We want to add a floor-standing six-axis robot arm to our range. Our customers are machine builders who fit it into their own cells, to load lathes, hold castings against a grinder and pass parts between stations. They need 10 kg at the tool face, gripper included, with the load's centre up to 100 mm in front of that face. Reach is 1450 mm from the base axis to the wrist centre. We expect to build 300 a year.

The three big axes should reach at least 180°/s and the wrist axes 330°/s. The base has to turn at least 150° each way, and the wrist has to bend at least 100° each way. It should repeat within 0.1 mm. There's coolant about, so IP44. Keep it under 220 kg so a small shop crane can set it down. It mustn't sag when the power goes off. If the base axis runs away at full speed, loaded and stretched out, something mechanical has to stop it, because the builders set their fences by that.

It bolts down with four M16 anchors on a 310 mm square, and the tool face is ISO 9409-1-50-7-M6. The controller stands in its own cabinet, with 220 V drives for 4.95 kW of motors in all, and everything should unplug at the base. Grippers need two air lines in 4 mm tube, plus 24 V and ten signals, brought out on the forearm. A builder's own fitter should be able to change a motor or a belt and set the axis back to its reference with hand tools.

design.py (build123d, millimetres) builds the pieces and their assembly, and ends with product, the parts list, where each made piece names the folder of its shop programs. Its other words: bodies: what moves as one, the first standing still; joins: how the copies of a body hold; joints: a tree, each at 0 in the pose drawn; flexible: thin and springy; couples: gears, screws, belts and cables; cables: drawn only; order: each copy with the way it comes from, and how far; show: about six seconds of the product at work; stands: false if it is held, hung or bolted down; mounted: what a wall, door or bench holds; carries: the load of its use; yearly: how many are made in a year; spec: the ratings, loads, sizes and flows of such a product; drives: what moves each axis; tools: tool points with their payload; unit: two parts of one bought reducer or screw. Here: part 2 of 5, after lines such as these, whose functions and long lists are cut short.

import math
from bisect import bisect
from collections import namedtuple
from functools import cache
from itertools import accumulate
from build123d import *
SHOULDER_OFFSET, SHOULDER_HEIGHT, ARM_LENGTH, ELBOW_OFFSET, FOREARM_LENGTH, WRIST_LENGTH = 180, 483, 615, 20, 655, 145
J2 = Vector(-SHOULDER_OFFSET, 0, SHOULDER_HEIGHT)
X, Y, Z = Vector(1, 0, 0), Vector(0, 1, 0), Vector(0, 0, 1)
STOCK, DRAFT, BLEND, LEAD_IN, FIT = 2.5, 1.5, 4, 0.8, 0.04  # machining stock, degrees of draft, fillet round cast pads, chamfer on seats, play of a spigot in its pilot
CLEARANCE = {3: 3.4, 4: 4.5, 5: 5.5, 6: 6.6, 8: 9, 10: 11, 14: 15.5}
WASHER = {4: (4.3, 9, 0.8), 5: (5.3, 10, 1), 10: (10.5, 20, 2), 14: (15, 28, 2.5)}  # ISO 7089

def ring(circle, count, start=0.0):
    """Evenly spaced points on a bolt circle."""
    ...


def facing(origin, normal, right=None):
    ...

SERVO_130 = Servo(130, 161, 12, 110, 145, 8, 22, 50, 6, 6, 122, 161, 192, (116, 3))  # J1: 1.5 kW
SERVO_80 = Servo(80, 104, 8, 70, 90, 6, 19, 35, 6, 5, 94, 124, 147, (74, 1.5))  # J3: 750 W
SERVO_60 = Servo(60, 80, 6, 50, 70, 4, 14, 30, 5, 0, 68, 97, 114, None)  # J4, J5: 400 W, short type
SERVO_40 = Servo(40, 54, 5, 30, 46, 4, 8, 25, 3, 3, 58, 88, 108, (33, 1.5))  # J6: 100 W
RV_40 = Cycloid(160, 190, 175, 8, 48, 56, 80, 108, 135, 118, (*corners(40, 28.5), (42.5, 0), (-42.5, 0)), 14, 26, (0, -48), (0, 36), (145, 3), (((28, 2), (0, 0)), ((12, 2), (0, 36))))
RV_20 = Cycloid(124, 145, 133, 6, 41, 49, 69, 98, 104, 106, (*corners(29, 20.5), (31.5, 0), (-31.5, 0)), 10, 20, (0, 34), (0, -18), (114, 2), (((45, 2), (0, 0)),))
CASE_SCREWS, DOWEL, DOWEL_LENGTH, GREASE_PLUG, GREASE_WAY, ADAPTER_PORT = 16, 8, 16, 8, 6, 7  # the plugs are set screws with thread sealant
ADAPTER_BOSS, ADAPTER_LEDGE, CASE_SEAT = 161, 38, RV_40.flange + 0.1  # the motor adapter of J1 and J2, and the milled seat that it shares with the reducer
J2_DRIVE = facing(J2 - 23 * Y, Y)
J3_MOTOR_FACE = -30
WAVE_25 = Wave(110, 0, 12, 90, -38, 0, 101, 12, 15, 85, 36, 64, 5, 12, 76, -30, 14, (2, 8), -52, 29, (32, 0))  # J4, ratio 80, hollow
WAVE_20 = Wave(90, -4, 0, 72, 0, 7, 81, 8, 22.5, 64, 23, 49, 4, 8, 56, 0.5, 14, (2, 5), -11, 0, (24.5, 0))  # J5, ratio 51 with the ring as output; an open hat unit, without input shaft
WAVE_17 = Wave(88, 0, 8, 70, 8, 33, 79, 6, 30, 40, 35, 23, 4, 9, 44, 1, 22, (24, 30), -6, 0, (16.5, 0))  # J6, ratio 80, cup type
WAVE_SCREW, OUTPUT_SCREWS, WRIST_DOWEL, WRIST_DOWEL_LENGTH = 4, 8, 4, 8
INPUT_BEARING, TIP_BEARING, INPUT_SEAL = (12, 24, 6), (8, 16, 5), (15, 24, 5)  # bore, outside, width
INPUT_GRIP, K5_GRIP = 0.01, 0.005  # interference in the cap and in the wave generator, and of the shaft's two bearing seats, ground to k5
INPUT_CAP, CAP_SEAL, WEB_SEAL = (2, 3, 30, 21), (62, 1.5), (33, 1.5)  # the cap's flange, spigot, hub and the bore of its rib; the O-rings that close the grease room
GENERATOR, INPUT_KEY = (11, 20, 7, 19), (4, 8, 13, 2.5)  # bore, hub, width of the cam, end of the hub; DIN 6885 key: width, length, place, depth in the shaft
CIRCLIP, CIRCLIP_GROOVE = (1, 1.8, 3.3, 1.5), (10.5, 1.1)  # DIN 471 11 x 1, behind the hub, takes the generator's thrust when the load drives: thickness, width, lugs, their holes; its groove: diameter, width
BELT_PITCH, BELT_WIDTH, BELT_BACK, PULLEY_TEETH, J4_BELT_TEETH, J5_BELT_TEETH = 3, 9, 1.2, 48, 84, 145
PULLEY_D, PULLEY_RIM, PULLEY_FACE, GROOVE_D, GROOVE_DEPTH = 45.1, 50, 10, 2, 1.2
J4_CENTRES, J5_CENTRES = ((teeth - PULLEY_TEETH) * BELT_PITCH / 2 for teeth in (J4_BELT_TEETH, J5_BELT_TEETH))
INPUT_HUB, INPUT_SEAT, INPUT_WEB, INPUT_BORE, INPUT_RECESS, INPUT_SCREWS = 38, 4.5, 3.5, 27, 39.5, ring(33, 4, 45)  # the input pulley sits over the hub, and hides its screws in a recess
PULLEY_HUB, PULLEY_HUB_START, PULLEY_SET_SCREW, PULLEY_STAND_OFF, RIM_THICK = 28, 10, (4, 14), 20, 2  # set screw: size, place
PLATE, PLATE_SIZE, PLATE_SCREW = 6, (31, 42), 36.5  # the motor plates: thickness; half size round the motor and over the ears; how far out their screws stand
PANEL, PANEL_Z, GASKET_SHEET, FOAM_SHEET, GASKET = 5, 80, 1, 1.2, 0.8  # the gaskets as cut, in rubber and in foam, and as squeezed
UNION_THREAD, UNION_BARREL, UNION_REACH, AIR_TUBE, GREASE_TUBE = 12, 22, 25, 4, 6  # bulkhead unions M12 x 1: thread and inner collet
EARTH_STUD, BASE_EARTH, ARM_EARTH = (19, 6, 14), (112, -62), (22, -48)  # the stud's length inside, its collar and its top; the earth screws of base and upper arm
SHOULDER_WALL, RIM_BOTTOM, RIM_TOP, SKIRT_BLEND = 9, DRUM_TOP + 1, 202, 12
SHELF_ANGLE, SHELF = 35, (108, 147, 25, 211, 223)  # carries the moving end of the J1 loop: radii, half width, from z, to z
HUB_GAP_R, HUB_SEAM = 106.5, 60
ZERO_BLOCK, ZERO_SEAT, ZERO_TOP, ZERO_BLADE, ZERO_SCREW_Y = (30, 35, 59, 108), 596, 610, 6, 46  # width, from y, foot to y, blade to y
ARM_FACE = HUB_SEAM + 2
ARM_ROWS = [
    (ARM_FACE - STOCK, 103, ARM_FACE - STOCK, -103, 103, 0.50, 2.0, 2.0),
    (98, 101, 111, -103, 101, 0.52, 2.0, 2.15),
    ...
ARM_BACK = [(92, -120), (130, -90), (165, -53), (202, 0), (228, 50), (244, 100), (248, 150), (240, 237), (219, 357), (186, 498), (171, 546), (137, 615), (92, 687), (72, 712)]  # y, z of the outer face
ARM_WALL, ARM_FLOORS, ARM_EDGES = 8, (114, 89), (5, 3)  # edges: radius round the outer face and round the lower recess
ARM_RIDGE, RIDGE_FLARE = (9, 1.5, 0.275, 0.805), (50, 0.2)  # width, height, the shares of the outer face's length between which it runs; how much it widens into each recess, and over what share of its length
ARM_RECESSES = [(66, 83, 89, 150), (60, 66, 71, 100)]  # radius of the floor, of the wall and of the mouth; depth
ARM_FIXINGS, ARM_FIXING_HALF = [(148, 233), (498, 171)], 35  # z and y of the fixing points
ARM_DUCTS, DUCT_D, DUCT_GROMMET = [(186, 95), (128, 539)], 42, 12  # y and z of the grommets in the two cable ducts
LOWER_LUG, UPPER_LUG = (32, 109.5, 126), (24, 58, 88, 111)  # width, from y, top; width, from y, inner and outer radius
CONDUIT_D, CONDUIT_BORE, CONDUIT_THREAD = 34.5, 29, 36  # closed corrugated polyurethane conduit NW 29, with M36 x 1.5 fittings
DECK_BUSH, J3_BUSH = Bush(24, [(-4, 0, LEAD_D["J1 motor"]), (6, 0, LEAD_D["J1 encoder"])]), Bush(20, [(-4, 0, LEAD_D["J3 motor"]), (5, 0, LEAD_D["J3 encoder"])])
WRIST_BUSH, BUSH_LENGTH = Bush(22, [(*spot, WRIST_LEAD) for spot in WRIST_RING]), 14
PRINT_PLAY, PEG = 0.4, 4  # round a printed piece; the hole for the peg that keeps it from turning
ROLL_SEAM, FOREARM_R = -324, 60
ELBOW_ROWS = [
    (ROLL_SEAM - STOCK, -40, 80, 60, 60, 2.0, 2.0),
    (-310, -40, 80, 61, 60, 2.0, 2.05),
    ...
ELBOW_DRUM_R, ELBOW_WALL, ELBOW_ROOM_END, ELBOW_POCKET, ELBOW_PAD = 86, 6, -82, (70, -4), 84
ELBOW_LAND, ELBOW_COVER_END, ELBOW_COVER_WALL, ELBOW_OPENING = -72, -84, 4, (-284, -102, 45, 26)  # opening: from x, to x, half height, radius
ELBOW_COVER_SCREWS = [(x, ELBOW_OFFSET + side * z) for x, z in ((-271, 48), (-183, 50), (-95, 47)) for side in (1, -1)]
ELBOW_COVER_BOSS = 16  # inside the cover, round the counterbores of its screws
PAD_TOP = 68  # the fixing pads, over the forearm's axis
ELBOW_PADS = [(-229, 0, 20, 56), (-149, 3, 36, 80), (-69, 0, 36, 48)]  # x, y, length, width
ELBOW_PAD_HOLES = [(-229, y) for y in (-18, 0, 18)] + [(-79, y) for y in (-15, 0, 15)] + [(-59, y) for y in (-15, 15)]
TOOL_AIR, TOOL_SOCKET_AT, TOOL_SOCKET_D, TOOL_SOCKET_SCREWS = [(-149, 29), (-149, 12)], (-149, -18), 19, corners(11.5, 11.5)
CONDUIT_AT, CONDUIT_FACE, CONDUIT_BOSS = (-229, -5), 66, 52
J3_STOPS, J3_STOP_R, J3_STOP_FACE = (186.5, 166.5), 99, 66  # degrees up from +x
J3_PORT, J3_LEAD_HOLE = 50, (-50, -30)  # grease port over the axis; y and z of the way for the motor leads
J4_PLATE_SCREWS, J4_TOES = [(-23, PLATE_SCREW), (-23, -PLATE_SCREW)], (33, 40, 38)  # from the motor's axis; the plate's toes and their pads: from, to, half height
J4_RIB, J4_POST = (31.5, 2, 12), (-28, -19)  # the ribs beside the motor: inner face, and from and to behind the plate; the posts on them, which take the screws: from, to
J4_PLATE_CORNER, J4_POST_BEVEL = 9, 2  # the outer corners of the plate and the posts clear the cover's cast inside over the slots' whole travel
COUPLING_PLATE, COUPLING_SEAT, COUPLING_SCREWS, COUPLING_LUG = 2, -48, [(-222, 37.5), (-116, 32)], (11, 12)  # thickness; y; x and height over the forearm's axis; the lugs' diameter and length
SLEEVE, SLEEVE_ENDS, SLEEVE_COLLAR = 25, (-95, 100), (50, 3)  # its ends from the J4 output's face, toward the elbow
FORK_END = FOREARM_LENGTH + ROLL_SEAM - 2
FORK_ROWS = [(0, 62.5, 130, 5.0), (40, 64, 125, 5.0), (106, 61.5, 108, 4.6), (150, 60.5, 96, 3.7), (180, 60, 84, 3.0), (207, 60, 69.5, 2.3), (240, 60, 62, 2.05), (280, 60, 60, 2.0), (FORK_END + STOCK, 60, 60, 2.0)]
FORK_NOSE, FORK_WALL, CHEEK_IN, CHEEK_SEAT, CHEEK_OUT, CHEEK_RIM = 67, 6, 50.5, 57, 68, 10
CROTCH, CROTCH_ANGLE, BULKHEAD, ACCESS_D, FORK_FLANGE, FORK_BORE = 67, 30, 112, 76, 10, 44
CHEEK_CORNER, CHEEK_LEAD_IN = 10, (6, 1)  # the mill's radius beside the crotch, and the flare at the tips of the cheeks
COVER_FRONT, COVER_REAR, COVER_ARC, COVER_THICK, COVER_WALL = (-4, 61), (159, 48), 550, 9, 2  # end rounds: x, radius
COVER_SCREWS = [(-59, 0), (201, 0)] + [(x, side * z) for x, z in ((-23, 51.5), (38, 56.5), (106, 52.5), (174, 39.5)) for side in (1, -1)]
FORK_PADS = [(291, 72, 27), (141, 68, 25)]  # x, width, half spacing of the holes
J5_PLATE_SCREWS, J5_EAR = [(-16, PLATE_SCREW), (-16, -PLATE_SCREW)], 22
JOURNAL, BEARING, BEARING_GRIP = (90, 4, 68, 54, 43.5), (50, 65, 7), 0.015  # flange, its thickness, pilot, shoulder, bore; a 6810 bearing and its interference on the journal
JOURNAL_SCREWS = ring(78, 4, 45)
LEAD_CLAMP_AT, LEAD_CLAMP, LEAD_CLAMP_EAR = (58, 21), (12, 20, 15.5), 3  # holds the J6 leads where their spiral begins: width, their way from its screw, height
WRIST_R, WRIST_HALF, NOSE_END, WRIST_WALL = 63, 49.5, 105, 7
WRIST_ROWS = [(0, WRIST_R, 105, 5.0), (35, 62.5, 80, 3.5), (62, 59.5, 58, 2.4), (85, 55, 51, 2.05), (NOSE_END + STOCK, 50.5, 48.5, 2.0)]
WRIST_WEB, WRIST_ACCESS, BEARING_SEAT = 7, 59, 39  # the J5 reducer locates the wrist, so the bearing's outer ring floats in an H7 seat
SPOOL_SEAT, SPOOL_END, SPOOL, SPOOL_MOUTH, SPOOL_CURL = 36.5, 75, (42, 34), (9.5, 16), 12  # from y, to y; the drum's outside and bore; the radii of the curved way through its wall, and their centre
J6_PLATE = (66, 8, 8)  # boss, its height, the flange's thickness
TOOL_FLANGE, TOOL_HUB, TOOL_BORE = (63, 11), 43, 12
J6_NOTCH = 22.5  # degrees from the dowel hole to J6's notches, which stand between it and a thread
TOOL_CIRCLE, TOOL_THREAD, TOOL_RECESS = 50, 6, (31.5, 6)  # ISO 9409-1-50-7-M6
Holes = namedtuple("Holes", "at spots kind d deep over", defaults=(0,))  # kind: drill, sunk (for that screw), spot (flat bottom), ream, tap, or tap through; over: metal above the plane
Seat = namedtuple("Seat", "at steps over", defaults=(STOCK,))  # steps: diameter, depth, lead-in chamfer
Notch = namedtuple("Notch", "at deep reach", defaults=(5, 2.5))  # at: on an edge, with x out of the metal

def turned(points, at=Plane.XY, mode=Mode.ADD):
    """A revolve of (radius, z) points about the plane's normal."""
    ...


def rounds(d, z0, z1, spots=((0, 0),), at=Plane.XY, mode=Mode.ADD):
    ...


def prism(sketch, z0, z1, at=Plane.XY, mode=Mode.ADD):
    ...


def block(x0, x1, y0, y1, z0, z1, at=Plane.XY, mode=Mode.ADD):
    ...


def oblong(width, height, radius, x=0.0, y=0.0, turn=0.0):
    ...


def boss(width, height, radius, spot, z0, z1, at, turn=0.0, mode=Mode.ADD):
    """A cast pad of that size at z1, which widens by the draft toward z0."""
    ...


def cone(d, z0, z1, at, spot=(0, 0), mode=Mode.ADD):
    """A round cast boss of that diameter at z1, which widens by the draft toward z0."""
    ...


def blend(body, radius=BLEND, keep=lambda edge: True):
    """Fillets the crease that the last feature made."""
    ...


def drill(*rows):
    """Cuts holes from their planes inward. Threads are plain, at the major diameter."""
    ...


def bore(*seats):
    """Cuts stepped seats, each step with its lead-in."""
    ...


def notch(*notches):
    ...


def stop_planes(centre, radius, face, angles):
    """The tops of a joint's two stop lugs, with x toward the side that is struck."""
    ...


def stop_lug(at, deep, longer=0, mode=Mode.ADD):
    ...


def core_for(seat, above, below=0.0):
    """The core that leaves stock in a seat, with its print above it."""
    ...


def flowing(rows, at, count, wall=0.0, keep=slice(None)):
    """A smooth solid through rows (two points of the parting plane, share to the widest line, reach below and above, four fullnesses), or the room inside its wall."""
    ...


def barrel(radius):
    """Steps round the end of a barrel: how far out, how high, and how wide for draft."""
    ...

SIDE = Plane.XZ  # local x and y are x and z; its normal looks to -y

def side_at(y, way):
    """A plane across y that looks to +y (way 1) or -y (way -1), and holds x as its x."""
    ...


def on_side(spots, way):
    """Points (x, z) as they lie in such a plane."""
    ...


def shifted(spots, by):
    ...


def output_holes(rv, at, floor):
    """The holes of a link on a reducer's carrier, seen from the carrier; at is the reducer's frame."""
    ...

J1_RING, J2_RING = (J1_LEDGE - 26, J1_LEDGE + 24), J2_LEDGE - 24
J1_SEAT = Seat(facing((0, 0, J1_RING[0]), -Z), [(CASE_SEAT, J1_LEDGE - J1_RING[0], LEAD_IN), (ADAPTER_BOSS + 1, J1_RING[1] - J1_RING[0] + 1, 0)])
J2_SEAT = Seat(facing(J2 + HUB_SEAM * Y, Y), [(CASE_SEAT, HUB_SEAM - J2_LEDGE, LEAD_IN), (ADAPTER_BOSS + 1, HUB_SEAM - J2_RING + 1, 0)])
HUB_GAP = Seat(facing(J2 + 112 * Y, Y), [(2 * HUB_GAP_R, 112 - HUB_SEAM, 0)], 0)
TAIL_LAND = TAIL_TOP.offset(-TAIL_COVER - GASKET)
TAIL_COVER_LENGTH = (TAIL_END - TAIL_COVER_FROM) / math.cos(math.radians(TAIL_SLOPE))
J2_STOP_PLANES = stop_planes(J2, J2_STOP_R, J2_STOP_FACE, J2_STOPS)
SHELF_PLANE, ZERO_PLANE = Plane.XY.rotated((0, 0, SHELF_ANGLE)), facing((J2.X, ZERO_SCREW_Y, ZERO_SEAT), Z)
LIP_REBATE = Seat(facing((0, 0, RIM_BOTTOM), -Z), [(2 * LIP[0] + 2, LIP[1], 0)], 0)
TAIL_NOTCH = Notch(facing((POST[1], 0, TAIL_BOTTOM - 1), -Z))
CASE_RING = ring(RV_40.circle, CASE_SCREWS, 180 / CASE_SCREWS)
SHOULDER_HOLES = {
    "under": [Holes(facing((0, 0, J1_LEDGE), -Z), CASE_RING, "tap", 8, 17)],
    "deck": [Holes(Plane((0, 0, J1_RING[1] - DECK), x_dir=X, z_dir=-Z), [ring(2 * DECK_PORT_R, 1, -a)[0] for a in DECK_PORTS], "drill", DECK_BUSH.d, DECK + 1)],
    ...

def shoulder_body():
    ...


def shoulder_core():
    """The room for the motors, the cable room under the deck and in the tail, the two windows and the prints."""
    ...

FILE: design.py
@cache
def make_shoulder():
    with BuildPart() as shoulder:
        add(shoulder_body())
        add(shoulder_core(), mode=Mode.SUBTRACT)
        block(-200, 200, -200, 200, RIM_BOTTOM - 10, RIM_BOTTOM, mode=Mode.SUBTRACT)
        rounds(RV_40.flange + 22, J1_RING[0] - STOCK - 1, J1_RING[0], mode=Mode.SUBTRACT)
        bore(J1_SEAT, HUB_GAP, J2_SEAT, LIP_REBATE)
        with BuildSketch(mode=Mode.PRIVATE) as shelf:
            with Locations((SHELF[0], 0)):
                Rectangle(80, 2 * SHELF[2] + 2)
            Circle(SHELF[1] - 4.5, mode=Mode.INTERSECT)
        prism(shelf.sketch, SHELF[3] - STOCK - 1, SHELF[3], SHELF_PLANE, Mode.SUBTRACT)
        block(-TAIL_COVER_LENGTH, 10, -100, 100, 0, 10, TAIL_LAND, Mode.SUBTRACT)
        for at in J2_STOP_PLANES:
            block(-20, 20, -15, 15, 0, STOCK + 1, at, Mode.SUBTRACT)
        notch(TAIL_NOTCH)
        block(J2.X - 66, J2.X + 66, ZERO_BLOCK[1], 80, ZERO_SEAT, ZERO_SEAT + 20, mode=Mode.SUBTRACT)  # the step keeps the zero block square
        drill(*sum(SHOULDER_HOLES.values(), []))
    return shoulder.part


# ================================================================ Upper arm

LOWER_DRIVE, UPPER_DRIVE = side_at(J2_DRIVE.origin.Y, 1), facing((0, J3_MOTOR_FACE, ARM_LENGTH), Y)
LOWER_FACE, UPPER_FACE = LOWER_DRIVE.origin.Y + RV_40.face, UPPER_DRIVE.origin.Y + RV_20.face
ARM_SEATS = [Seat(side_at(ARM_FACE, -1), [(RV_40.flange + 3, 5, 0), (RV_40.body + 4, LOWER_FACE - 7 - ARM_FACE, 0), (RV_40.carrier, LOWER_FACE - ARM_FACE, LEAD_IN)]),
             Seat(facing((0, ARM_FACE, ARM_LENGTH), -Y), [(RV_20.body + 4, UPPER_FACE - 6 - ARM_FACE, 0), (RV_20.carrier, UPPER_FACE - ARM_FACE, LEAD_IN)])]
ARM_FLOOR_PLANES = [facing((0, y, z), Y) for y, z in zip(ARM_FLOORS, (0, ARM_LENGTH))]
ARM_NOTCHES = [Notch(facing((0, LOWER_LUG[1], LOWER_LUG[2]), -Y, Z)), Notch(facing((0, ARM_FACE, ARM_ROWS[-1][3]), -Y, Z), reach=3)]  # J2, J3
ARM_HOLES = {
    "lower": output_holes(RV_40, LOWER_DRIVE, ARM_FLOORS[0] - LOWER_FACE),
    "upper": output_holes(RV_20, UPPER_DRIVE, ARM_FLOORS[1] - UPPER_FACE),
    "bolts": [Holes(at, rv.bolts, "spot", WASHER[rv.bolt][1] + 2, 0, 2) for at, rv in zip(ARM_FLOOR_PLANES, (RV_40, RV_20))],
    "earth": [Holes(ARM_FLOOR_PLANES[0], [ARM_EARTH], "spot", 24, 0, 2), Holes(ARM_FLOOR_PLANES[0], [ARM_EARTH], "tap", 5, 9)],
    "fixings": [Holes(facing((0, y, z), Y), [(-ARM_FIXING_HALF, 0), (ARM_FIXING_HALF, 0)], *how) for z, y in ARM_FIXINGS for how in (("spot", 18, 0, 22), ("tap", 6, 11))]}


def arm_loft(wall=0.0, keep=slice(None)):
    rows = [(y0, z0, y1, z1, share, half, half, n1, n2, n1, n2) for y0, z0, y1, z1, half, share, n1, n2 in ARM_ROWS]
    return flowing(rows, Plane.YZ, 40, wall, keep)


def beyond_back(inward=0.0):
    """All that lies outside the arm's outer face, which falls away from its middle."""
    wires = []
    for x, drop in ((-120, 8), (0, 0), (120, 8)):
        points = [Vector(x, y - drop - inward, z) for y, z in ARM_BACK]
        wires.append(Wire([Edge.make_spline(points), *Wire.make_polygon([points[-1], (x, 330, points[-1].Z), (x, 330, points[0].Z), points[0]], close=False).edges()]))
    return Solid.make_loft(wires, ruled=True)


def arm_ridge():
    """The low rib along the middle of the outer face, which flares into the rims of the two recesses."""
    (width, height, start, end), (flare, share), back, wires = ARM_RIDGE, RIDGE_FLARE, Edge.make_spline([Vector(0, y, z) for y, z in ARM_BACK]), []
    for k in range(31):
        at, half = back @ (start + (end - start) * k / 30), (width + flare * max(1 - min(k, 30 - k) / 30 / share, 0) ** 3) / 2
        wires.append(Wire.make_polygon([at + Vector(x, y - abs(x) / 15) for x, y in ((-half - 6, -3), (-half, height), (0, height), (half, height), (half + 6, -3), (0, -4))]))
    with BuildPart() as ridge:
        add(Solid.make_loft(wires))
        for at, (_, _, mouth, _) in zip(ARM_FLOOR_PLANES, ARM_RECESSES):
            rounds(2 * mouth + 5, 0, 160, at=at, mode=Mode.SUBTRACT)
    return ridge.part


def recess(at, floor, wall, mouth, deep):
    with BuildPart() as bowl:
        with BuildSketch(Plane(at.origin, x_dir=X, z_dir=Z)) as profile:
            Polygon((0, 2), (wall, 2), (mouth, deep), (0, deep + 20), align=None)
            fillet(profile.vertices().sort_by_distance((wall, 2))[0], wall - floor)
        revolve(axis=Axis(at.origin, at.z_dir))
    return bowl.part


@cache
def arm_body():
    with BuildPart() as body:
        add(arm_loft())
        add(beyond_back(), mode=Mode.SUBTRACT)
        blend(body, ARM_EDGES[0])
        add(recess(ARM_FLOOR_PLANES[0], *ARM_RECESSES[0]), mode=Mode.SUBTRACT)
        blend(body, ARM_EDGES[1])
        add(recess(ARM_FLOOR_PLANES[1], *ARM_RECESSES[1]), mode=Mode.SUBTRACT)
        add(arm_ridge())
        width, start, top = LOWER_LUG
        for way in (1, -1):
            boss(160 - start + STOCK, top - 90, 3, ((160 + start - STOCK) / 2, (top + 90) / 2), 0, way * width / 2, Plane.YZ)
        width, start, inner, outer = UPPER_LUG
        for way in (1, -1):
            boss(115 - start, outer - inner - 1, 3, ((115 + start) / 2, ARM_LENGTH - (outer + inner) / 2), 0, way * width / 2, Plane.YZ)
    return body.part


@cache
def arm_core():
    """The hollow of the beam, which opens into the two hub recesses; the harness runs through it"""
    with BuildPart() as room:
        add(arm_loft(ARM_WALL, slice(12, 32)))
        add(beyond_back(ARM_WALL + 1), mode=Mode.SUBTRACT)
        block(-150, 150, 0, 300, -200, ARM_RECESSES[0][2] + 12, mode=Mode.SUBTRACT)
        block(-150, 150, 0, 300, ARM_LENGTH - ARM_RECESSES[1][2] - 12, 800, mode=Mode.SUBTRACT)
        for z, y in ARM_FIXINGS:
            for way in (1, -1):
                boss(22, 26, 9, (y + 8, z), way * 80, way * (ARM_FIXING_HALF - 12), Plane.YZ, mode=Mode.SUBTRACT)
                boss(30, 22, 9, (y - 4, z), way * 80, way * (ARM_FIXING_HALF - 11), Plane.YZ, mode=Mode.SUBTRACT)
    with BuildPart() as core:
        add(room.part)
        for y, z in ARM_DUCTS:
            rounds(DUCT_D, z - 54, z + 40, [(0, y)])
        for seat in ARM_SEATS:
            core_for(seat, 22)
    return core.part


@cache
def make_upper_arm():
    with BuildPart() as arm:
        add(arm_body())
        add(arm_core(), mode=Mode.SUBTRACT)
        for seat, reach in zip(ARM_SEATS, (HUB_GAP_R, UPPER_LUG[2] - 0.5)):
            rounds(2 * reach, 0, 10, at=seat.at, mode=Mode.SUBTRACT)
        block(-30, 30, LOWER_LUG[1] - 5, LOWER_LUG[1], HUB_GAP_R, LOWER_LUG[2] + 5, mode=Mode.SUBTRACT)
        bore(*ARM_SEATS)
        notch(*ARM_NOTCHES)
        drill(*sum(ARM_HOLES.values(), []))
    return arm.part


# ================================================================ Elbow

J3_DRIVE = side_at(J3_MOTOR_FACE, 1)
J4_DRIVE = facing((ROLL_SEAM, 0, ELBOW_OFFSET), -X, -Y)
J4_MOTOR = facing((ROLL_SEAM - WAVE_25.hub - INPUT_SEAT + PULLEY_FACE + PULLEY_STAND_OFF, -J4_CENTRES, ELBOW_OFFSET), -X)
COUPLING_PLANE = facing((0, COUPLING_SEAT, ELBOW_OFFSET), -Y)
J3_FLANGE = J3_MOTOR_FACE + RV_20.seat
J3_SEAT = Seat(side_at(HUB_SEAM, 1), [(RV_20.flange + 2, HUB_SEAM - J3_FLANGE, 0), (RV_20.body, HUB_SEAM - J3_MOTOR_FACE - RV_20.back + 0.2, LEAD_IN), (108, HUB_SEAM - 7, 0)])
J3_PILOT = Seat(side_at(J3_MOTOR_FACE, -1), [(SERVO_80.pilot, 7 - J3_MOTOR_FACE + 1, 0.5)])
J4_SEAT = Seat(J4_DRIVE, [(WAVE_25.body, 20, LEAD_IN)])
ELBOW_TOP = Plane.XY.offset(ELBOW_OFFSET + PAD_TOP)
J3_STOP_PLANES = stop_planes(Vector(), J3_STOP_R, J3_STOP_FACE, J3_STOPS)
ELBOW_NOTCHES = [Notch(facing((0, HUB_SEAM, ARM_ROWS[-1][3] - ARM_LENGTH), Y, Z), reach=3), Notch(facing((ROLL_SEAM, 0, ELBOW_OFFSET - FOREARM_R), -X, -Z))]  # J3, J4
ELBOW_HOLES = {
    "reducer side": [Holes(side_at(J3_FLANGE, 1), ring(RV_20.circle, CASE_SCREWS, 180 / CASE_SCREWS), "tap", 6, 13)],
    "stop": [Holes(at, [(0, 0)], "tap", 6, 12) for at in J3_STOP_PLANES],
    "motor side": [Holes(side_at(J3_MOTOR_FACE, -1), ring(SERVO_80.circle, 4, 45), "tap", 6, 15),
                   Holes(side_at(ELBOW_LAND, -1), ELBOW_COVER_SCREWS, "tap", 4, 9),
                   Holes(side_at(ELBOW_POCKET[1] + 3, -1), [(0, J3_PORT)], "spot", 14, 0, 6),
                   Holes(side_at(ELBOW_POCKET[1] + 3, -1), [(0, J3_PORT)], "tap through", GREASE_PLUG, 8.5)],
    "lugs": [Holes(COUPLING_PLANE, COUPLING_SCREWS, "spot", COUPLING_LUG[0] + 3, 0, STOCK)],
    "front": [Holes(J4_DRIVE, ring(WAVE_25.circle, WAVE_25.screws, WAVE_25.start), "tap", WAVE_SCREW, 10)],
    "top": [Holes(ELBOW_TOP, ELBOW_PAD_HOLES, "tap", 5, 8),
            Holes(ELBOW_TOP, shifted(TOOL_SOCKET_SCREWS, TOOL_SOCKET_AT), "tap", 3, 7),
            Holes(ELBOW_TOP, [TOOL_SOCKET_AT], "drill", TOOL_SOCKET_D, 26),
            Holes(ELBOW_TOP, TOOL_AIR, "tap through", UNION_THREAD, 28)],
    "jig": [Holes(J4_MOTOR, J4_PLATE_SCREWS, "tap through", 4, J4_RIB[2]), Holes(COUPLING_PLANE, COUPLING_SCREWS, "tap through", 4, COUPLING_LUG[1]),
            Holes(facing((-46, *J3_LEAD_HOLE), X), [(0, 0)], "drill", J3_BUSH.d, -45 - ELBOW_ROOM_END)]}
CONDUIT_HOLE = Holes(side_at(CONDUIT_FACE, 1), on_side([CONDUIT_AT], 1), "tap through", CONDUIT_THREAD, 26)


def elbow_loft(wall=0.0, keep=slice(None)):
    _, low, high, near, far, n_far, n_near = ELBOW_ROWS[-1]
    rows = ELBOW_ROWS + [(x, low * f, high * f, near - x * 0.23, far * wide, n_far, n_near) for x, f, wide in barrel(high)]
    return flowing([(x, z0, x, z1, 0.5, far, near, n2, n2, n1, n1) for x, z0, z1, near, far, n1, n2 in rows], SIDE, 44, wall, keep)


@cache
def j4_ribs():
    """Two ribs beside the J4 motor. Its plate is clamped to their posts, and the belt's pull holds its toes on their inner pads"""
    (inner, front, back), (outer, post), (toe, tip, half) = J4_RIB, J4_POST, J4_TOES
    with BuildPart() as ribs:
        for way in (1, -1):
            block(J4_CENTRES + ELBOW_LAND + 1, tip, way * inner, way * (ELBOW_OPENING[2] + 12), -back, -front, J4_MOTOR)
            block(outer, post + 3, way * inner, way * PLATE_SIZE[1], -back, -front, J4_MOTOR)
            block(outer, post, way * inner, way * PLATE_SIZE[1], -front, STOCK, J4_MOTOR)
            block(toe, tip, way * inner, way * half, -front, STOCK, J4_MOTOR)
        outermost = ribs.edges().filter_by(Axis.X).group_by(Axis.Y)[0].group_by(Axis.Z)
        chamfer(outermost[0] + outermost[-1], J4_POST_BEVEL)
    return ribs.part


@cache
def j4_posts():
    """What stands of them over the cover's land."""
    return j4_ribs().split(side_at(ELBOW_LAND, -1))


@cache
def elbow_body():
    with BuildPart() as body:
        add(elbow_loft())
        block(-400, ELBOW_COVER_END, ELBOW_LAND - STOCK, -150, -100, 150, mode=Mode.SUBTRACT)
        block(-100, 0, ELBOW_LAND - STOCK, -150, -100, 150, mode=Mode.SUBTRACT)
        cone(2 * ELBOW_DRUM_R - 3, 0, HUB_SEAM + STOCK, side_at(0, 1))
        radius, floor = ELBOW_POCKET
        turned([(0, -floor), (radius - 6, -floor), (radius - 2, 1.5 - floor), (radius, 6 - floor), (radius + 3, 100), (0, 100)], SIDE, Mode.SUBTRACT)
        boss(ELBOW_PAD, ELBOW_PAD, 9, (0, 0), 0, STOCK - J3_MOTOR_FACE, SIDE)
        for x, y, length, width in ELBOW_PADS:
            prism(oblong(length, width, 10, x, y), ELBOW_OFFSET + 35, ELBOW_OFFSET + PAD_TOP + STOCK)
            blend(body)
        cone(CONDUIT_BOSS, 0, CONDUIT_FACE + STOCK, side_at(0, 1), on_side([CONDUIT_AT], 1)[0])
        blend(body)
        for at in J3_STOP_PLANES:
            stop_lug(at, 38, 5)
        add(j4_posts())
    return body.part


@cache
def elbow_core():
    """The room for the J4 motor and the harness, with the lugs for the coupling plate"""
    x0, x1, half, radius = ELBOW_OPENING
    with BuildPart() as room:
        add(elbow_loft(ELBOW_WALL, slice(1, 27)))
        block(-400, 0, ELBOW_LAND + 10, -150, -100, 150, mode=Mode.SUBTRACT)
        block(-400, ROLL_SEAM + J4_SEAT.steps[0][1] - 1, -150, 150, -100, 150, mode=Mode.SUBTRACT)
        block(ELBOW_ROOM_END, 0, -150, 150, -100, 150, mode=Mode.SUBTRACT)
        block(x1 - 3, 0, J3_STOP_FACE - 18, 150, -100, 150, mode=Mode.SUBTRACT)  # under the screws of the buffers
        for x, y, length, width in ELBOW_PADS[:2]:
            prism(oblong(length - 1, width - 1, 9, x, y), ELBOW_OFFSET + PAD_TOP - 18, 120, mode=Mode.SUBTRACT)
        for x, z in ELBOW_COVER_SCREWS:
            rounds(13, -ELBOW_LAND, -ELBOW_LAND - 16, [(x, z)], SIDE, Mode.SUBTRACT)
        cone(CONDUIT_BOSS - 4, 80, CONDUIT_FACE - 18, side_at(0, 1), on_side([CONDUIT_AT], 1)[0], Mode.SUBTRACT)
    with BuildPart() as core:
        add(room.part)
        prism(oblong(x1 - x0, 2 * half, radius, (x0 + x1) / 2, ELBOW_OFFSET), -ELBOW_LAND - 22, -ELBOW_LAND + 30, SIDE)
        add(j4_ribs(), mode=Mode.SUBTRACT)
        d, length = COUPLING_LUG
        rounds(d, -length, STOCK - 0.5, COUPLING_SCREWS, COUPLING_PLANE, Mode.SUBTRACT)
        for x, high in COUPLING_SCREWS:
            block(x - d / 2 + 1, x + d / 2 - 1, high, FOREARM_R, -length, -2, COUPLING_PLANE, Mode.SUBTRACT)
        core_for(J4_SEAT, 25, 6)
        core_for(J3_SEAT, 25)
        core_for(J3_PILOT, 25, 6)
    return core.part


@cache
def make_elbow():
    with BuildPart() as elbow:
        add(elbow_body())
        add(elbow_core(), mode=Mode.SUBTRACT)
        block(-400, -40, ELBOW_LAND, -150, -100, 150, mode=Mode.SUBTRACT)
        add(j4_posts())
        for x0, x1, half in ((J4_POST[0], J4_POST[1], PLATE_SIZE[1]), J4_TOES):
            block(x0, x1, -half, half, 0, STOCK, J4_MOTOR, Mode.SUBTRACT)
        block(-400, ROLL_SEAM, -150, 150, -100, 150, mode=Mode.SUBTRACT)
        prism(oblong(ELBOW_PAD + 6, ELBOW_PAD + 6, 9), -J3_MOTOR_FACE, 40, SIDE, Mode.SUBTRACT)
        rounds(2 * ELBOW_DRUM_R + 1, HUB_SEAM, 80, at=side_at(0, 1), mode=Mode.SUBTRACT)
        rounds(CONDUIT_BOSS + 6, 0, 10, CONDUIT_HOLE.spots, CONDUIT_HOLE.at, Mode.SUBTRACT)
        block(-300, -40, -60, 60, 0, 10, ELBOW_TOP, Mode.SUBTRACT)
        for at in J3_STOP_PLANES:
            block(-25, 20, -15, 15, 0, STOCK + 1, at, Mode.SUBTRACT)
        bore(J3_SEAT, J3_PILOT, J4_SEAT)
        notch(*ELBOW_NOTCHES)
        drill(CONDUIT_HOLE, *sum(ELBOW_HOLES.values(), []))
    return elbow.part


ELBOW_COVER_FACE, ELBOW_COVER_SEAT = ELBOW_LAND - GASKET, ELBOW_LAND - 4.5

ELBOW_COVER_HOLES = [Holes(side_at(ELBOW_COVER_SEAT, -1), ELBOW_COVER_SCREWS, "spot", 9.5, 0, 22), Holes(side_at(ELBOW_COVER_SEAT, -1), ELBOW_COVER_SCREWS, "drill", CLEARANCE[4], ELBOW_COVER_FACE - ELBOW_COVER_SEAT)]


@cache
def elbow_cover_body():
    start, end = ELBOW_OPENING[0] - 9, ELBOW_COVER_END + 6
    with BuildPart() as body:
        add(elbow_loft())
        boss(end - start - 1, 200, 1, ((start + end) / 2, ELBOW_OFFSET), -ELBOW_COVER_FACE - STOCK, 100, SIDE, mode=Mode.INTERSECT)
    return body.part


@cache
def elbow_cover_core():
    x0, x1, half, radius = ELBOW_OPENING
    with BuildPart() as core:
        add(elbow_loft(ELBOW_COVER_WALL, slice(1, 28)))
        boss(x1 - x0 + 8, 2 * half - 2, radius, ((x0 + x1) / 2 + 5, ELBOW_OFFSET), 66, 110, SIDE, mode=Mode.INTERSECT)
        for spot in ELBOW_COVER_SCREWS:
            cone(ELBOW_COVER_BOSS, 110, 66, SIDE, spot, Mode.SUBTRACT)
    return core.part


@cache
def make_elbow_cover():
    with BuildPart() as cover:
        add(elbow_cover_body())
        add(elbow_cover_core(), mode=Mode.SUBTRACT)
        block(-400, 0, ELBOW_COVER_FACE, 0, -100, 150, mode=Mode.SUBTRACT)
        drill(*ELBOW_COVER_HOLES)
    return cover.part


# ================================================================ Fork

J5_DRIVE = side_at(-CHEEK_SEAT, 1)
J5_MOTOR = facing((J5_CENTRES, -CHEEK_SEAT + WAVE_20.hub + INPUT_SEAT + PULLEY_STAND_OFF, 0), -Y)
FORK_SEAT_X = FOREARM_LENGTH + ROLL_SEAM - WAVE_25.face
FORK_SEAT = Seat(facing((FORK_END, 0, 0), X), [(WAVE_25.flange + 2, 19, 0), (WAVE_25.output + 5, FORK_END - FORK_SEAT_X - 6, 0), (WAVE_25.output, FORK_END - FORK_SEAT_X, LEAD_IN), (FORK_BORE, FORK_END - FORK_SEAT_X + FORK_FLANGE + 3, 0)])
CHEEK_SEATS = [Seat(side_at(way * CHEEK_OUT, way), [(flange + 3, CHEEK_OUT - CHEEK_SEAT, 0), (pilot, CHEEK_OUT - CHEEK_IN + 1, 0.5)]) for way, flange, pilot in ((-1, WAVE_20.flange, WAVE_20.body), (1, WAVE_20.flange, JOURNAL[2]))]
FORK_TOP, CHEEK_FLOOR = Plane.XY.offset(PAD_TOP), side_at(CHEEK_SEAT + STOCK, 1)
CROTCH_APEX, CROTCH_SLOPE = CROTCH / math.cos(math.radians(CROTCH_ANGLE)), math.tan(math.radians(CROTCH_ANGLE))
FORK_NOTCHES = [Notch(facing((FORK_END, 0, -FOREARM_R), X, -Z)), Notch(facing((0, CHEEK_IN, FORK_ROWS[0][1]), Z, -Y), 2.5, 5)]  # J4, J5
SLEEVE_PEG = (FORK_BORE / 2, 0)
OUTPUT_RING = {w: ring(w.out_circle, OUTPUT_SCREWS, 180 / OUTPUT_SCREWS) for w in (WAVE_25, WAVE_20, WAVE_17)}
FORK_HOLES = {
    "belt side": [Holes(side_at(-CHEEK_OUT, -1), COVER_SCREWS, "tap", 4, 8),
                  Holes(side_at(-CHEEK_SEAT, -1), ring(WAVE_20.circle, WAVE_20.screws, WAVE_20.start), "tap through", WAVE_SCREW, CHEEK_SEAT - CHEEK_IN + 0.5),
                  Holes(J5_MOTOR, J5_PLATE_SCREWS, "tap through", 4, 12)],
    "cable side": [Holes(side_at(CHEEK_OUT, 1), COVER_SCREWS, "tap", 4, 8),
                   Holes(side_at(CHEEK_SEAT, 1), JOURNAL_SCREWS, "tap through", 4, CHEEK_SEAT - CHEEK_IN + 0.5),
                   Holes(CHEEK_FLOOR, on_side([LEAD_CLAMP_AT], 1), "tap through", 4, CHEEK_SEAT + STOCK - CHEEK_IN + 0.5)],
    "rear": [Holes(facing((FORK_SEAT_X, 0, 0), X), OUTPUT_RING[WAVE_25], "drill", CLEARANCE[5], FORK_FLANGE + 3),
             Holes(facing((FORK_SEAT_X, 0, 0), X, J4_DRIVE.x_dir), [WAVE_25.dowel], "ream", WRIST_DOWEL, WRIST_DOWEL_LENGTH / 2 + 1)],
    "peg": [Holes(facing((FORK_SEAT_X, 0, 0), X, J4_DRIVE.x_dir), [SLEEVE_PEG], "spot", PEG, PEG + 1, STOCK)],
    "top": [Holes(FORK_TOP, [(x, y) for x, _, half in FORK_PADS for y in (-half, 0, half)], "tap", 5, 7)]}


def cover_outline(inward=0.0):
    """Two end rounds, joined by two long arcs that touch both."""
    (x0, r0), (x1, r1) = COVER_FRONT, COVER_REAR
    x = (x1 * x1 - x0 * x0 + (COVER_ARC - r0) ** 2 - (COVER_ARC - r1) ** 2) / (2 * (x1 - x0))
    centre = Vector(x, -math.sqrt((COVER_ARC - r0) ** 2 - (x - x0) ** 2))
    a, b = (centre + (Vector(end, 0) - centre).normalized() * (COVER_ARC - inward) for end in (x0, x1))
    with BuildSketch() as outline:
        with BuildLine():
            RadiusArc(a, b, COVER_ARC - inward)
            ThreePointArc(b, (x1 + r1 - inward, 0), (b.X, -b.Y))
            RadiusArc((b.X, -b.Y), (a.X, -a.Y), COVER_ARC - inward)
            ThreePointArc((a.X, -a.Y), (x0 - r0 + inward, 0), a)
        make_face()
    return outline.sketch


def fork_loft(wall=0.0, keep=slice(None)):
    _, high, half, n = FORK_ROWS[0]
    rows = [(-x, high * f, half * wide, n) for x, f, wide in barrel(FORK_NOSE)[::-1]] + FORK_ROWS
    return flowing([(x, -z, x, z, 0.5, y, y, n, n, n, n) for x, z, y, n in rows], SIDE, 44, wall, keep)


@cache
def fork_body():
    with BuildPart() as body:
        add(fork_loft())
        block(-100, 400, -CHEEK_OUT - STOCK, CHEEK_OUT + STOCK, -100, 100, mode=Mode.INTERSECT)
        for x, width, _ in FORK_PADS:
            prism(oblong(20, width, 10, x, 0), 35, PAD_TOP + STOCK)
            blend(body)
    return body.part


def fork_gap(half, wall=0.0):
    """The room in which the wrist swings; the crotch leans back for its nose at both ends of the range."""
    apex = CROTCH_APEX * (1 + wall / CROTCH)
    with BuildPart() as gap:
        prism(Face(Wire.make_polygon([(apex, 0), (apex + 90 * CROTCH_SLOPE, 90), (-95, 90), (-95, -90), (apex + 90 * CROTCH_SLOPE, -90)])), -half, half, SIDE)
    return gap.part


@cache
def fork_core():
    """The room for the J5 motor, the belt and cable pockets in the cheeks, and the way to the J4 screws"""
    with BuildPart() as room:
        add(fork_loft(FORK_WALL, slice(18, None)))
        block(BULKHEAD, FORK_SEAT_X - FORK_FLANGE - 2, 1 - CHEEK_SEAT, CHEEK_SEAT - 1, -100, 100, mode=Mode.INTERSECT)
        add(fork_gap(CHEEK_OUT, FORK_WALL), mode=Mode.SUBTRACT)
        for x, z in J5_PLATE_SCREWS:
            block(BULKHEAD - 5, J5_CENTRES + x + 12, J5_MOTOR.origin.Y + 2, J5_MOTOR.origin.Y + 11, math.copysign(31.5, z), 2 * z, mode=Mode.SUBTRACT)
            prism(oblong(22, 9, 4, x, z), -3, STOCK - 0.5, J5_MOTOR, Mode.SUBTRACT)
        prism(oblong(19, FORK_PADS[1][1] - 6, 9, FORK_PADS[1][0], 0), PAD_TOP - 16, 80, mode=Mode.SUBTRACT)
    with BuildPart() as window:
        prism(cover_outline(CHEEK_RIM), -CHEEK_OUT - 12, CHEEK_OUT + 12, SIDE)
        block(-100, BULKHEAD, -CHEEK_SEAT - STOCK, CHEEK_SEAT + STOCK, -100, 100, mode=Mode.SUBTRACT)
        block(-100, 300, J5_MOTOR.origin.Y - STOCK - 1, -J5_MOTOR.origin.Y, -100, 100, mode=Mode.SUBTRACT)
    with BuildPart() as core:
        add(room.part)
        add(window.part)
        add(fork_gap(CHEEK_IN - STOCK))
        rounds(ACCESS_D, 60, BULKHEAD + 1, at=Plane.YZ)
        core_for(FORK_SEAT, 25, 6)
        for seat in CHEEK_SEATS:
            rounds(seat.steps[1][0] - 2 * STOCK, 0, -25, at=seat.at)
    return core.part


@cache
def make_fork():
    with BuildPart() as fork:
        add(fork_body())
        add(fork_core(), mode=Mode.SUBTRACT)
        block(-100, FORK_END, -CHEEK_OUT, CHEEK_OUT, -100, PAD_TOP, mode=Mode.INTERSECT)
        for x, z in J5_PLATE_SCREWS:
            prism(oblong(24, 11, 4, x, z), 0, STOCK, J5_MOTOR, Mode.SUBTRACT)
        rounds(ACCESS_D - 1, FORK_SEAT_X - FORK_FLANGE - 5, FORK_SEAT_X - FORK_FLANGE, at=Plane.YZ, mode=Mode.SUBTRACT)
        for way in (1, -1):  # the inner faces of the cheeks
            extrude(oblong(240, 2 * CHEEK_IN, CHEEK_CORNER, CROTCH_APEX - 121).faces(), 70 * math.hypot(1, CROTCH_SLOPE), dir=Vector(CROTCH_SLOPE, 0, way).normalized(), mode=Mode.SUBTRACT)
        (run, flare), tip = CHEEK_LEAD_IN, -FORK_NOSE
        prism(Face(Wire.make_polygon([(tip - run, -CHEEK_IN - 2 * flare), (tip + run, -CHEEK_IN), (tip + run, CHEEK_IN), (tip - run, CHEEK_IN + 2 * flare)])), -50, 50, mode=Mode.SUBTRACT)
        bore(FORK_SEAT, *CHEEK_SEATS)
        notch(*FORK_NOTCHES)
        drill(*sum(FORK_HOLES.values(), []))
    return fork.part


COVER_HOLES = [Holes(Plane.XY.offset(COVER_THICK), COVER_SCREWS, "spot", 7.5, 4.2), Holes(Plane.XY.offset(COVER_THICK), COVER_SCREWS, "drill", CLEARANCE[4], COVER_THICK)]
COVER_EDGE = 2


@cache
def make_fork_cover():
    with BuildPart() as cover:
        prism(cover_outline(), 0, COVER_THICK)
        fillet(cover.faces().sort_by(Axis.Z)[-1].edges(), COVER_EDGE)
        prism(cover_outline(CHEEK_RIM + 1), 0, COVER_THICK - COVER_WALL, mode=Mode.SUBTRACT)  # room for the pulleys and cables
        drill(*COVER_HOLES)
    return cover.part


# ================================================================ Wrist

NOSE = facing((0, 0, -NOSE_END), -Z)
J6_DRIVE = NOSE.offset(-WAVE_17.f1)
J6_MOTOR = J6_DRIVE.offset(-J6_PLATE[1] - J6_PLATE[2])
WRIST_SEAT_Y = WAVE_20.face - CHEEK_SEAT
WRIST_SEATS = {
    "drive side": Seat(side_at(-WRIST_HALF, -1), [(WAVE_20.output, WRIST_HALF + WRIST_SEAT_Y, LEAD_IN)]),
    "input shaft": Seat(side_at(WRIST_SEAT_Y, -1), [(TIP_BEARING[1], TIP_BEARING[2] + 0.3, 0.5), (TIP_BEARING[1] - 3, TIP_BEARING[2] + 1, 0)], 0),
    "bearing side": Seat(side_at(WRIST_HALF, 1), [(BEARING[1], WRIST_HALF - SPOOL_SEAT, LEAD_IN), (WRIST_ACCESS, WRIST_HALF - BEARING_SEAT + 6, 0)]),
    "nose": Seat(NOSE, [(WAVE_17.flange, WAVE_17.f1 + J6_PLATE[2], 0.5), (J6_PLATE[0] + 1, 30, 0)])}
J6_OUT = X.rotate(Axis.Z, -J6_NOTCH)  # the tool flange is seen from below
WRIST_NOTCHES = [Notch(facing((0, WRIST_HALF, WRIST_R), Y, Z), reach=3), Notch(facing(J6_OUT * WRIST_ROWS[-1][1] - Z * NOSE_END, -Z, J6_OUT), reach=3)]  # J5, J6
SPOOL_PLANE = side_at(SPOOL_SEAT, 1)
SPOOL_NOTCH = Notch(facing((0, SPOOL_SEAT, WRIST_ACCESS / 2), Y, -Z), PEG, PEG / 2)
WRIST_HOLES = {
    "drive side": [Holes(side_at(WRIST_SEAT_Y, -1), OUTPUT_RING[WAVE_20], "drill", CLEARANCE[4], WRIST_WEB + 3),
                   Holes(side_at(WRIST_SEAT_Y, -1), [WAVE_20.dowel], "ream", WRIST_DOWEL, WRIST_DOWEL_LENGTH / 2 + 1)],
    "bearing side": [Holes(side_at(WRIST_SEAT_Y + WRIST_WEB, 1), OUTPUT_RING[WAVE_20], "spot", 8, 0, 2)],
    "nose": [Holes(J6_DRIVE.offset(-J6_PLATE[2]), ring(WAVE_17.circle, WAVE_17.screws, WAVE_17.start), "tap", WAVE_SCREW, 11)]}


def wrist_loft(wall=0.0, keep=slice(None)):
    _, long, half, n = WRIST_ROWS[0]
    rows = [(-z, long * f, half * wide, n) for z, f, wide in barrel(WRIST_R + 0.4)[::-1]] + WRIST_ROWS
    return flowing([(-x, -z, x, -z, 0.5, y, y, n, n, n, n) for z, x, y, n in rows], SIDE, 30, wall, keep)


@cache
def wrist_body():
    with BuildPart() as body:
        add(wrist_loft())
        block(-100, 100, -WRIST_HALF - STOCK, WRIST_HALF + STOCK, -150, 100, mode=Mode.INTERSECT)
    return body.part


@cache
def wrist_core():
    """The room for the J6 motor and its leads"""
    with BuildPart() as core:
        add(wrist_loft(WRIST_WALL, slice(3, None)))
        block(-100, 100, WRIST_SEAT_Y + WRIST_WEB + 2, BEARING_SEAT - 5, 29 - NOSE_END, 100, mode=Mode.INTERSECT)
        core_for(WRIST_SEATS["nose"], 30, 6)
        core_for(WRIST_SEATS["bearing side"], 25, 6)
    return core.part


@cache
def make_wrist():
    with BuildPart() as wrist:
        add(wrist_body())
        add(wrist_core(), mode=Mode.SUBTRACT)
        block(-100, 100, -WRIST_HALF, WRIST_HALF, -NOSE_END, 100, mode=Mode.INTERSECT)
        bore(*WRIST_SEATS.values())
        notch(*WRIST_NOTCHES, SPOOL_NOTCH)
        drill(*sum(WRIST_HOLES.values(), []))
    return wrist.part


# ================================================================ Turned, milled and cut pieces

ADAPTER_HOLES = [Holes(Plane.XY.offset(RV_40.seat), CASE_RING, "drill", CLEARANCE[RV_40.screw], RV_40.seat - ADAPTER_LEDGE + 1), Holes(facing((0, 0, 0), -Z), ring(SERVO_130.circle, 4, 45), "tap", SERVO_130.screw, 16)]
ADAPTER_PORTS = [Holes(facing((0, way * (ADAPTER_BOSS - 1) / 2, ADAPTER_PORT), Y * way), [(0, 0)], "tap through", GREASE_PLUG, (ADAPTER_BOSS - SERVO_130.pilot) / 2) for way in (1, -1)]  # grease in and out


def make_turned(profile, holes=()):
    """A profile is the outside, with z rising, and the inside, with z falling."""
    with BuildPart() as piece:
        turned(profile[0] + profile[1])
        drill(*holes)
    return piece.part


def adapter_profile():
    hub, rim, pilot, recess, top, floor = (ADAPTER_BOSS - 1) / 2, (RV_40.flange - FIT) / 2, SERVO_130.pilot / 2, RV_40.body / 2, RV_40.seat, RV_40.back - 0.2
    return ([(hub - 1, 0), (hub, 1), (hub, ADAPTER_LEDGE), (rim - 1, ADAPTER_LEDGE), (rim, ADAPTER_LEDGE + 1), (rim, top - 1), (rim - 1, top)],
            [(recess + LEAD_IN, top), (recess, top - LEAD_IN), (recess, floor), (pilot, floor), (pilot, LEAD_IN), (pilot + LEAD_IN, 0)])


def make_motor_adapter():
    return make_turned(adapter_profile(), ADAPTER_HOLES + ADAPTER_PORTS)


J6_PLATE_HOLES = [Holes(Plane.XY.offset(J6_PLATE[1] + J6_PLATE[2]), ring(WAVE_17.circle, WAVE_17.screws, WAVE_17.start), "drill", CLEARANCE[WAVE_SCREW], J6_PLATE[2] + 1),
                  Holes(facing((0, 0, 0), -Z), ring(SERVO_40.circle, 4, 45), "tap", SERVO_40.screw, 9)]


def j6_adapter_profile():
    (d, high, thick), rim, pilot = J6_PLATE, (WAVE_17.flange - FIT) / 2, SERVO_40.pilot / 2
    return [(d / 2 - 0.5, 0), (d / 2, 0.5), (d / 2, high), (rim - 0.5, high), (rim, high + 0.5), (rim, high + thick)], [(pilot, high + thick), (pilot, 0.5), (pilot + 0.5, 0)]


def make_j6_adapter():
    return make_turned(j6_adapter_profile(), J6_PLATE_HOLES)


TOOL_FACE, TOOL_SKIRT = WRIST_LENGTH - NOSE_END + WAVE_17.f1 - WAVE_17.face, 1.5
TOOL_RING = ring(TOOL_CIRCLE, 8)
TOOL_PLANE = Plane.XY.offset(TOOL_FACE)
TOOL_HOLES = [Holes(TOOL_PLANE.offset(-TOOL_RECESS[1]), OUTPUT_RING[WAVE_17], "spot", 7.5, 4.2), Holes(TOOL_PLANE.offset(-TOOL_RECESS[1]), OUTPUT_RING[WAVE_17], "drill", CLEARANCE[4], TOOL_FACE - TOOL_RECESS[1] + 0.5),
              Holes(TOOL_PLANE, TOOL_RING[1:], "tap through", TOOL_THREAD, TOOL_FLANGE[1] + 0.5), Holes(TOOL_PLANE, TOOL_RING[:1], "ream", TOOL_THREAD, TOOL_FLANGE[1] + 0.5)]
TOOL_DOWEL, TOOL_NOTCH = Holes(facing((0, 0, 0), -Z), [WAVE_17.dowel], "ream", WRIST_DOWEL, WRIST_DOWEL_LENGTH / 2 + 0.5), Notch(facing(X.rotate(Axis.Z, J6_NOTCH) * (TOOL_FLANGE[0] / 2) + Z * TOOL_FACE, Z, X.rotate(Axis.Z, J6_NOTCH)), 3)


def tool_flange_profile():
    rim, hub, back, recess, hole = TOOL_FLANGE[0] / 2, TOOL_HUB / 2, TOOL_FACE - TOOL_FLANGE[1], WAVE_17.output / 2, TOOL_BORE / 2
    pilot, floor = TOOL_RECESS[0] / 2, TOOL_FACE - TOOL_RECESS[1]
    return ([(hub - 0.4, -TOOL_SKIRT), (hub, 0.4 - TOOL_SKIRT), (hub, back), (rim - 0.5, back), (rim, back + 0.5), (rim, TOOL_FACE - 1), (rim - 1, TOOL_FACE)],
            [(pilot + 0.5, TOOL_FACE), (pilot, TOOL_FACE - 0.5), (pilot, floor), (hole, floor), (hole, 0), (recess, 0), (recess, 0.4 - TOOL_SKIRT), (recess + 0.4, -TOOL_SKIRT)])


def make_tool_flange():
    """The tool face to ISO 9409-1-50-7-M6: a 63 h8 rim, a 31.5 H7 recess, seven M6 threads and a 6 H7 dowel hole on a 50 circle; a tool's screws go in 11 at most."""
    with BuildPart() as flange:
        add(make_turned(tool_flange_profile(), [*TOOL_HOLES, TOOL_DOWEL]))
        notch(TOOL_NOTCH)
    return flange.part


JOURNAL_END = CHEEK_SEAT - BEARING_SEAT
JOURNAL_HOLES = [Holes(facing((0, 0, -JOURNAL[1]), -Z), JOURNAL_SCREWS, "sunk", 4, JOURNAL[1] + 1)]


def journal_profile():
    flange, thick, pilot, shoulder, hole = JOURNAL
    seat, step, end = (BEARING[0] + BEARING_GRIP) / 2, CHEEK_SEAT - CHEEK_IN - 0.5, JOURNAL_END
    return ([(flange / 2 - 0.5, -thick), (flange / 2, 0.5 - thick), (flange / 2, 0), ((pilot - FIT) / 2, 0), ((pilot - FIT) / 2, step - 0.5), (pilot / 2 - 0.5, step),
             (shoulder / 2, step), (shoulder / 2, end - BEARING[2]), (seat, end - BEARING[2]), (seat, end - 0.5), (seat - 0.5, end)],
            [(hole / 2 + 1, end), (hole / 2, end - 1), (hole / 2, 1 - thick), (hole / 2 + 1, -thick)])


def make_journal():  # carries the free side of the wrist and passes the lead spool
    return make_turned(journal_profile(), JOURNAL_HOLES)


def make_cable_sleeve():
    """Keeps the wrist's leads off the turning input shaft of J4. It turns with the fork, and its front end holds their bush"""
    (front, rear), (collar, thick) = SLEEVE_ENDS, SLEEVE_COLLAR
    with BuildPart() as sleeve:
        rounds(SLEEVE, front, rear)
        rounds(FORK_BORE - PRINT_PLAY, -FORK_FLANGE, 0)
        rounds(collar - PRINT_PLAY, 0, thick - PRINT_PLAY / 2)
        rounds(PEG - PRINT_PLAY, -PEG, 0, [SLEEVE_PEG])
        rounds(WRIST_BUSH.d, front, rear, mode=Mode.SUBTRACT)
        ends = sleeve.faces().sort_by(Axis.Z)
        fillet(ends[0].edges() + ends[-1].edges(), 0.7)
    return sleeve.part


SPOOL_HEIGHT, SPOOL_RIM = SPOOL_END - SPOOL_SEAT, BEARING_SEAT - SPOOL_SEAT - PRINT_PLAY


def make_lead_spool():
    """The drum on which the J6 leads wind. It turns with the wrist, captive behind the bearing's outer ring; the leads go in by its mouth and through a bush in its hub"""
    (drum, hollow), (inner, outer), flange = SPOOL, SPOOL_MOUTH, BEARING[1] - PRINT_PLAY
    with BuildPart() as spool:
        turned([(WRIST_BUSH.d / 2, 0), (flange / 2, 0), (flange / 2, SPOOL_RIM), (flange / 2 - 1.5, SPOOL_RIM), (flange / 2 - 2, SPOOL_RIM - 0.6), (drum / 2, SPOOL_RIM - 0.6),
                (drum / 2, SPOOL_HEIGHT), (hollow / 2, SPOOL_HEIGHT), (hollow / 2, BUSH_LENGTH), (WRIST_BUSH.d / 2, BUSH_LENGTH)])
        rounds(PEG - PRINT_PLAY, 1 - PEG, 0, [(0, -WRIST_ACCESS / 2)])
        with BuildSketch(Plane.XY.offset(CHEEK_SEAT + JOURNAL[1] - SPOOL_SEAT)):
            with Locations((-SPOOL_CURL, 0)):
                Circle(outer)
                Circle(inner, mode=Mode.SUBTRACT)
                Rectangle(2 * outer, outer, align=(Align.CENTER, Align.MIN), mode=Mode.INTERSECT)
        extrude(amount=SPOOL_HEIGHT, mode=Mode.SUBTRACT)
    return spool.part


CAP_FACE, SHAFT_END = WAVE_20.f0 - INPUT_CAP[0], WAVE_20.face + TIP_BEARING[2]
CAP_HOLES = [Holes(facing((0, 0, CAP_FACE), -Z), ring(WAVE_20.circle, WAVE_20.screws, WAVE_20.start), "drill", CLEARANCE[WAVE_SCREW], INPUT_CAP[0] + 1)]
SHAFT_HOLES = [Holes(facing((0, 0, WAVE_20.hub), -Z), INPUT_SCREWS, "tap through", 3, INPUT_SEAT)]
KEY_SEAT = facing((GENERATOR[0] / 2 - INPUT_KEY[3], 0, INPUT_KEY[2]), X, Z)


def bearing_cap_profile():
    (_, spigot, hub, rib), (_, outside, width), flange = INPUT_CAP, INPUT_BEARING, (WAVE_20.flange - FIT) / 2
    pilot, seat, floor = (wave_cup(WAVE_20) - FIT) / 2, (outside - INPUT_GRIP) / 2, CAP_FACE + INPUT_SEAL[2]
    return ([(flange, CAP_FACE), (flange, WAVE_20.f0), (pilot, WAVE_20.f0), (pilot, WAVE_20.f0 + spigot - 0.5), (pilot - 0.5, WAVE_20.f0 + spigot), (hub / 2, WAVE_20.f0 + spigot), (hub / 2, width - 0.5), (hub / 2 - 0.5, width)],
            [(seat + 0.5, width), (seat, width - 0.5), (seat, 0), (rib / 2, 0), (rib / 2, floor), (INPUT_SEAL[1] / 2, floor), (INPUT_SEAL[1] / 2, CAP_FACE + 0.5), (INPUT_SEAL[1] / 2 + 0.5, CAP_FACE)])


def make_bearing_cap():  # closes the J5 reducer, and holds the lip seal and the outer bearing of its input shaft
    return make_turned(bearing_cap_profile(), CAP_HOLES)


def input_shaft_profile():
    flange, land, back, shoulder = (INPUT_HUB - FIT) / 2, INPUT_SEAL[0] / 2, WAVE_20.hub + INPUT_SEAT, INPUT_BEARING[2]
    near, middle, tip = (INPUT_BEARING[0] + K5_GRIP) / 2, (GENERATOR[0] + INPUT_GRIP) / 2, (TIP_BEARING[0] + K5_GRIP) / 2
    return ([(flange - 0.5, WAVE_20.hub), (flange, WAVE_20.hub + 0.5), (flange, back), (land, back), (land, -0.5), (land - 0.3, 0), (near, 0), (near, shoulder - 0.5), (middle, shoulder),
             (middle, WAVE_20.face - 0.5), (middle - 0.5, WAVE_20.face), (tip, WAVE_20.face), (tip, SHAFT_END - 0.5), (tip - 0.5, SHAFT_END)], [(0, SHAFT_END), (0, WAVE_20.hub)])


def key_outline(play=0.0):
    with BuildSketch() as outline:
        SlotOverall(INPUT_KEY[1] - play, INPUT_KEY[0] - play)
    return outline.sketch


def make_j5_input_shaft():
    with BuildPart() as shaft:
        add(make_turned(input_shaft_profile(), SHAFT_HOLES))
        fillet(shaft.edges().filter_by(GeomType.CIRCLE).filter_by(lambda edge: abs(2 * edge.radius - INPUT_SEAL[0]) < 0.01).sort_by(Axis.Z)[0], 0.5)
        prism(key_outline(), 0, INPUT_KEY[0], KEY_SEAT, Mode.SUBTRACT)
        with Locations((0, 0, GENERATOR[3])):
            add(make_ring(CIRCLIP_GROOVE[0], GENERATOR[1], CIRCLIP_GROOVE[1]), mode=Mode.SUBTRACT)
    return shaft.part


def belt_grooves(z0, z1):
    with BuildSketch(mode=Mode.PRIVATE) as grooves:
        with PolarLocations(PULLEY_D / 2 - GROOVE_DEPTH + GROOVE_D / 2 + 1, PULLEY_TEETH):
            SlotCenterToCenter(2, GROOVE_D)
    prism(grooves.sketch, z0, z1, mode=Mode.SUBTRACT)


INPUT_HOLES = [Holes(facing((0, 0, INPUT_SEAT), -Z), INPUT_SCREWS, "drill", CLEARANCE[3], INPUT_WEB)]


def input_pulley_profile():
    teeth, recess, hole, pilot, floor = PULLEY_D / 2, INPUT_RECESS / 2, INPUT_BORE / 2, INPUT_HUB / 2, INPUT_SEAT + INPUT_WEB
    return ([(teeth - 0.2, 0), (teeth, 0.2), (teeth, PULLEY_FACE)],
            [(recess + 0.3, PULLEY_FACE), (recess, PULLEY_FACE - 0.3), (recess, floor), (hole, floor), (hole, INPUT_SEAT), (pilot, INPUT_SEAT), (pilot, 0.4), (pilot + 0.4, 0)])


def make_input_pulley():  # the motor's pulley has the two rims that guide the belt
    with BuildPart() as pulley:
        add(make_turned(input_pulley_profile(), INPUT_HOLES))
        belt_grooves(0, PULLEY_FACE)
    return pulley.part


RIM_GRIP, KEYWAY = 0.07, SERVO_60.shaft / 2 + 2.3
SET_SCREW_HOLE = Holes(facing((PULLEY_HUB / 2, 0, PULLEY_SET_SCREW[1]), X), [(0, 0)], "tap through", PULLEY_SET_SCREW[0], PULLEY_HUB / 2 - KEYWAY, 0.1)


def motor_pulley_profile():
    r, hub, start, teeth, top = SERVO_60.shaft / 2, (PULLEY_HUB + RIM_GRIP) / 2, PULLEY_HUB_START, PULLEY_STAND_OFF, PULLEY_STAND_OFF + PULLEY_FACE
    return ([(hub - 0.5, start), (hub, start + 0.5), (hub, teeth), (PULLEY_D / 2, teeth), (PULLEY_D / 2, top), (PULLEY_RIM / 2, top), (PULLEY_RIM / 2, top + 1)],
            [(r, top + 1), (r, start + 0.4), (r + 0.4, start)])


def make_motor_pulley():
    with BuildPart() as pulley:
        add(make_turned(motor_pulley_profile(), [SET_SCREW_HOLE]))
        belt_grooves(PULLEY_STAND_OFF, PULLEY_STAND_OFF + PULLEY_FACE)
        block(0, KEYWAY, -SERVO_60.key / 2, SERVO_60.key / 2, 0, 40, mode=Mode.SUBTRACT)
    return pulley.part


def rim_profile():
    return [(PULLEY_RIM / 2, 0), (PULLEY_RIM / 2, RIM_THICK - 0.5), (PULLEY_D / 2 + 1, RIM_THICK)], [(PULLEY_HUB / 2 + 0.5, RIM_THICK), (PULLEY_HUB / 2, RIM_THICK - 0.5), (PULLEY_HUB / 2, 0)]


def make_pulley_rim():
    return make_turned(rim_profile())


MOTOR_PLATE_HOLES = [Holes(Plane.XY.offset(PLATE), ring(SERVO_60.circle, 4, 45), "tap through", SERVO_60.screw, PLATE)]
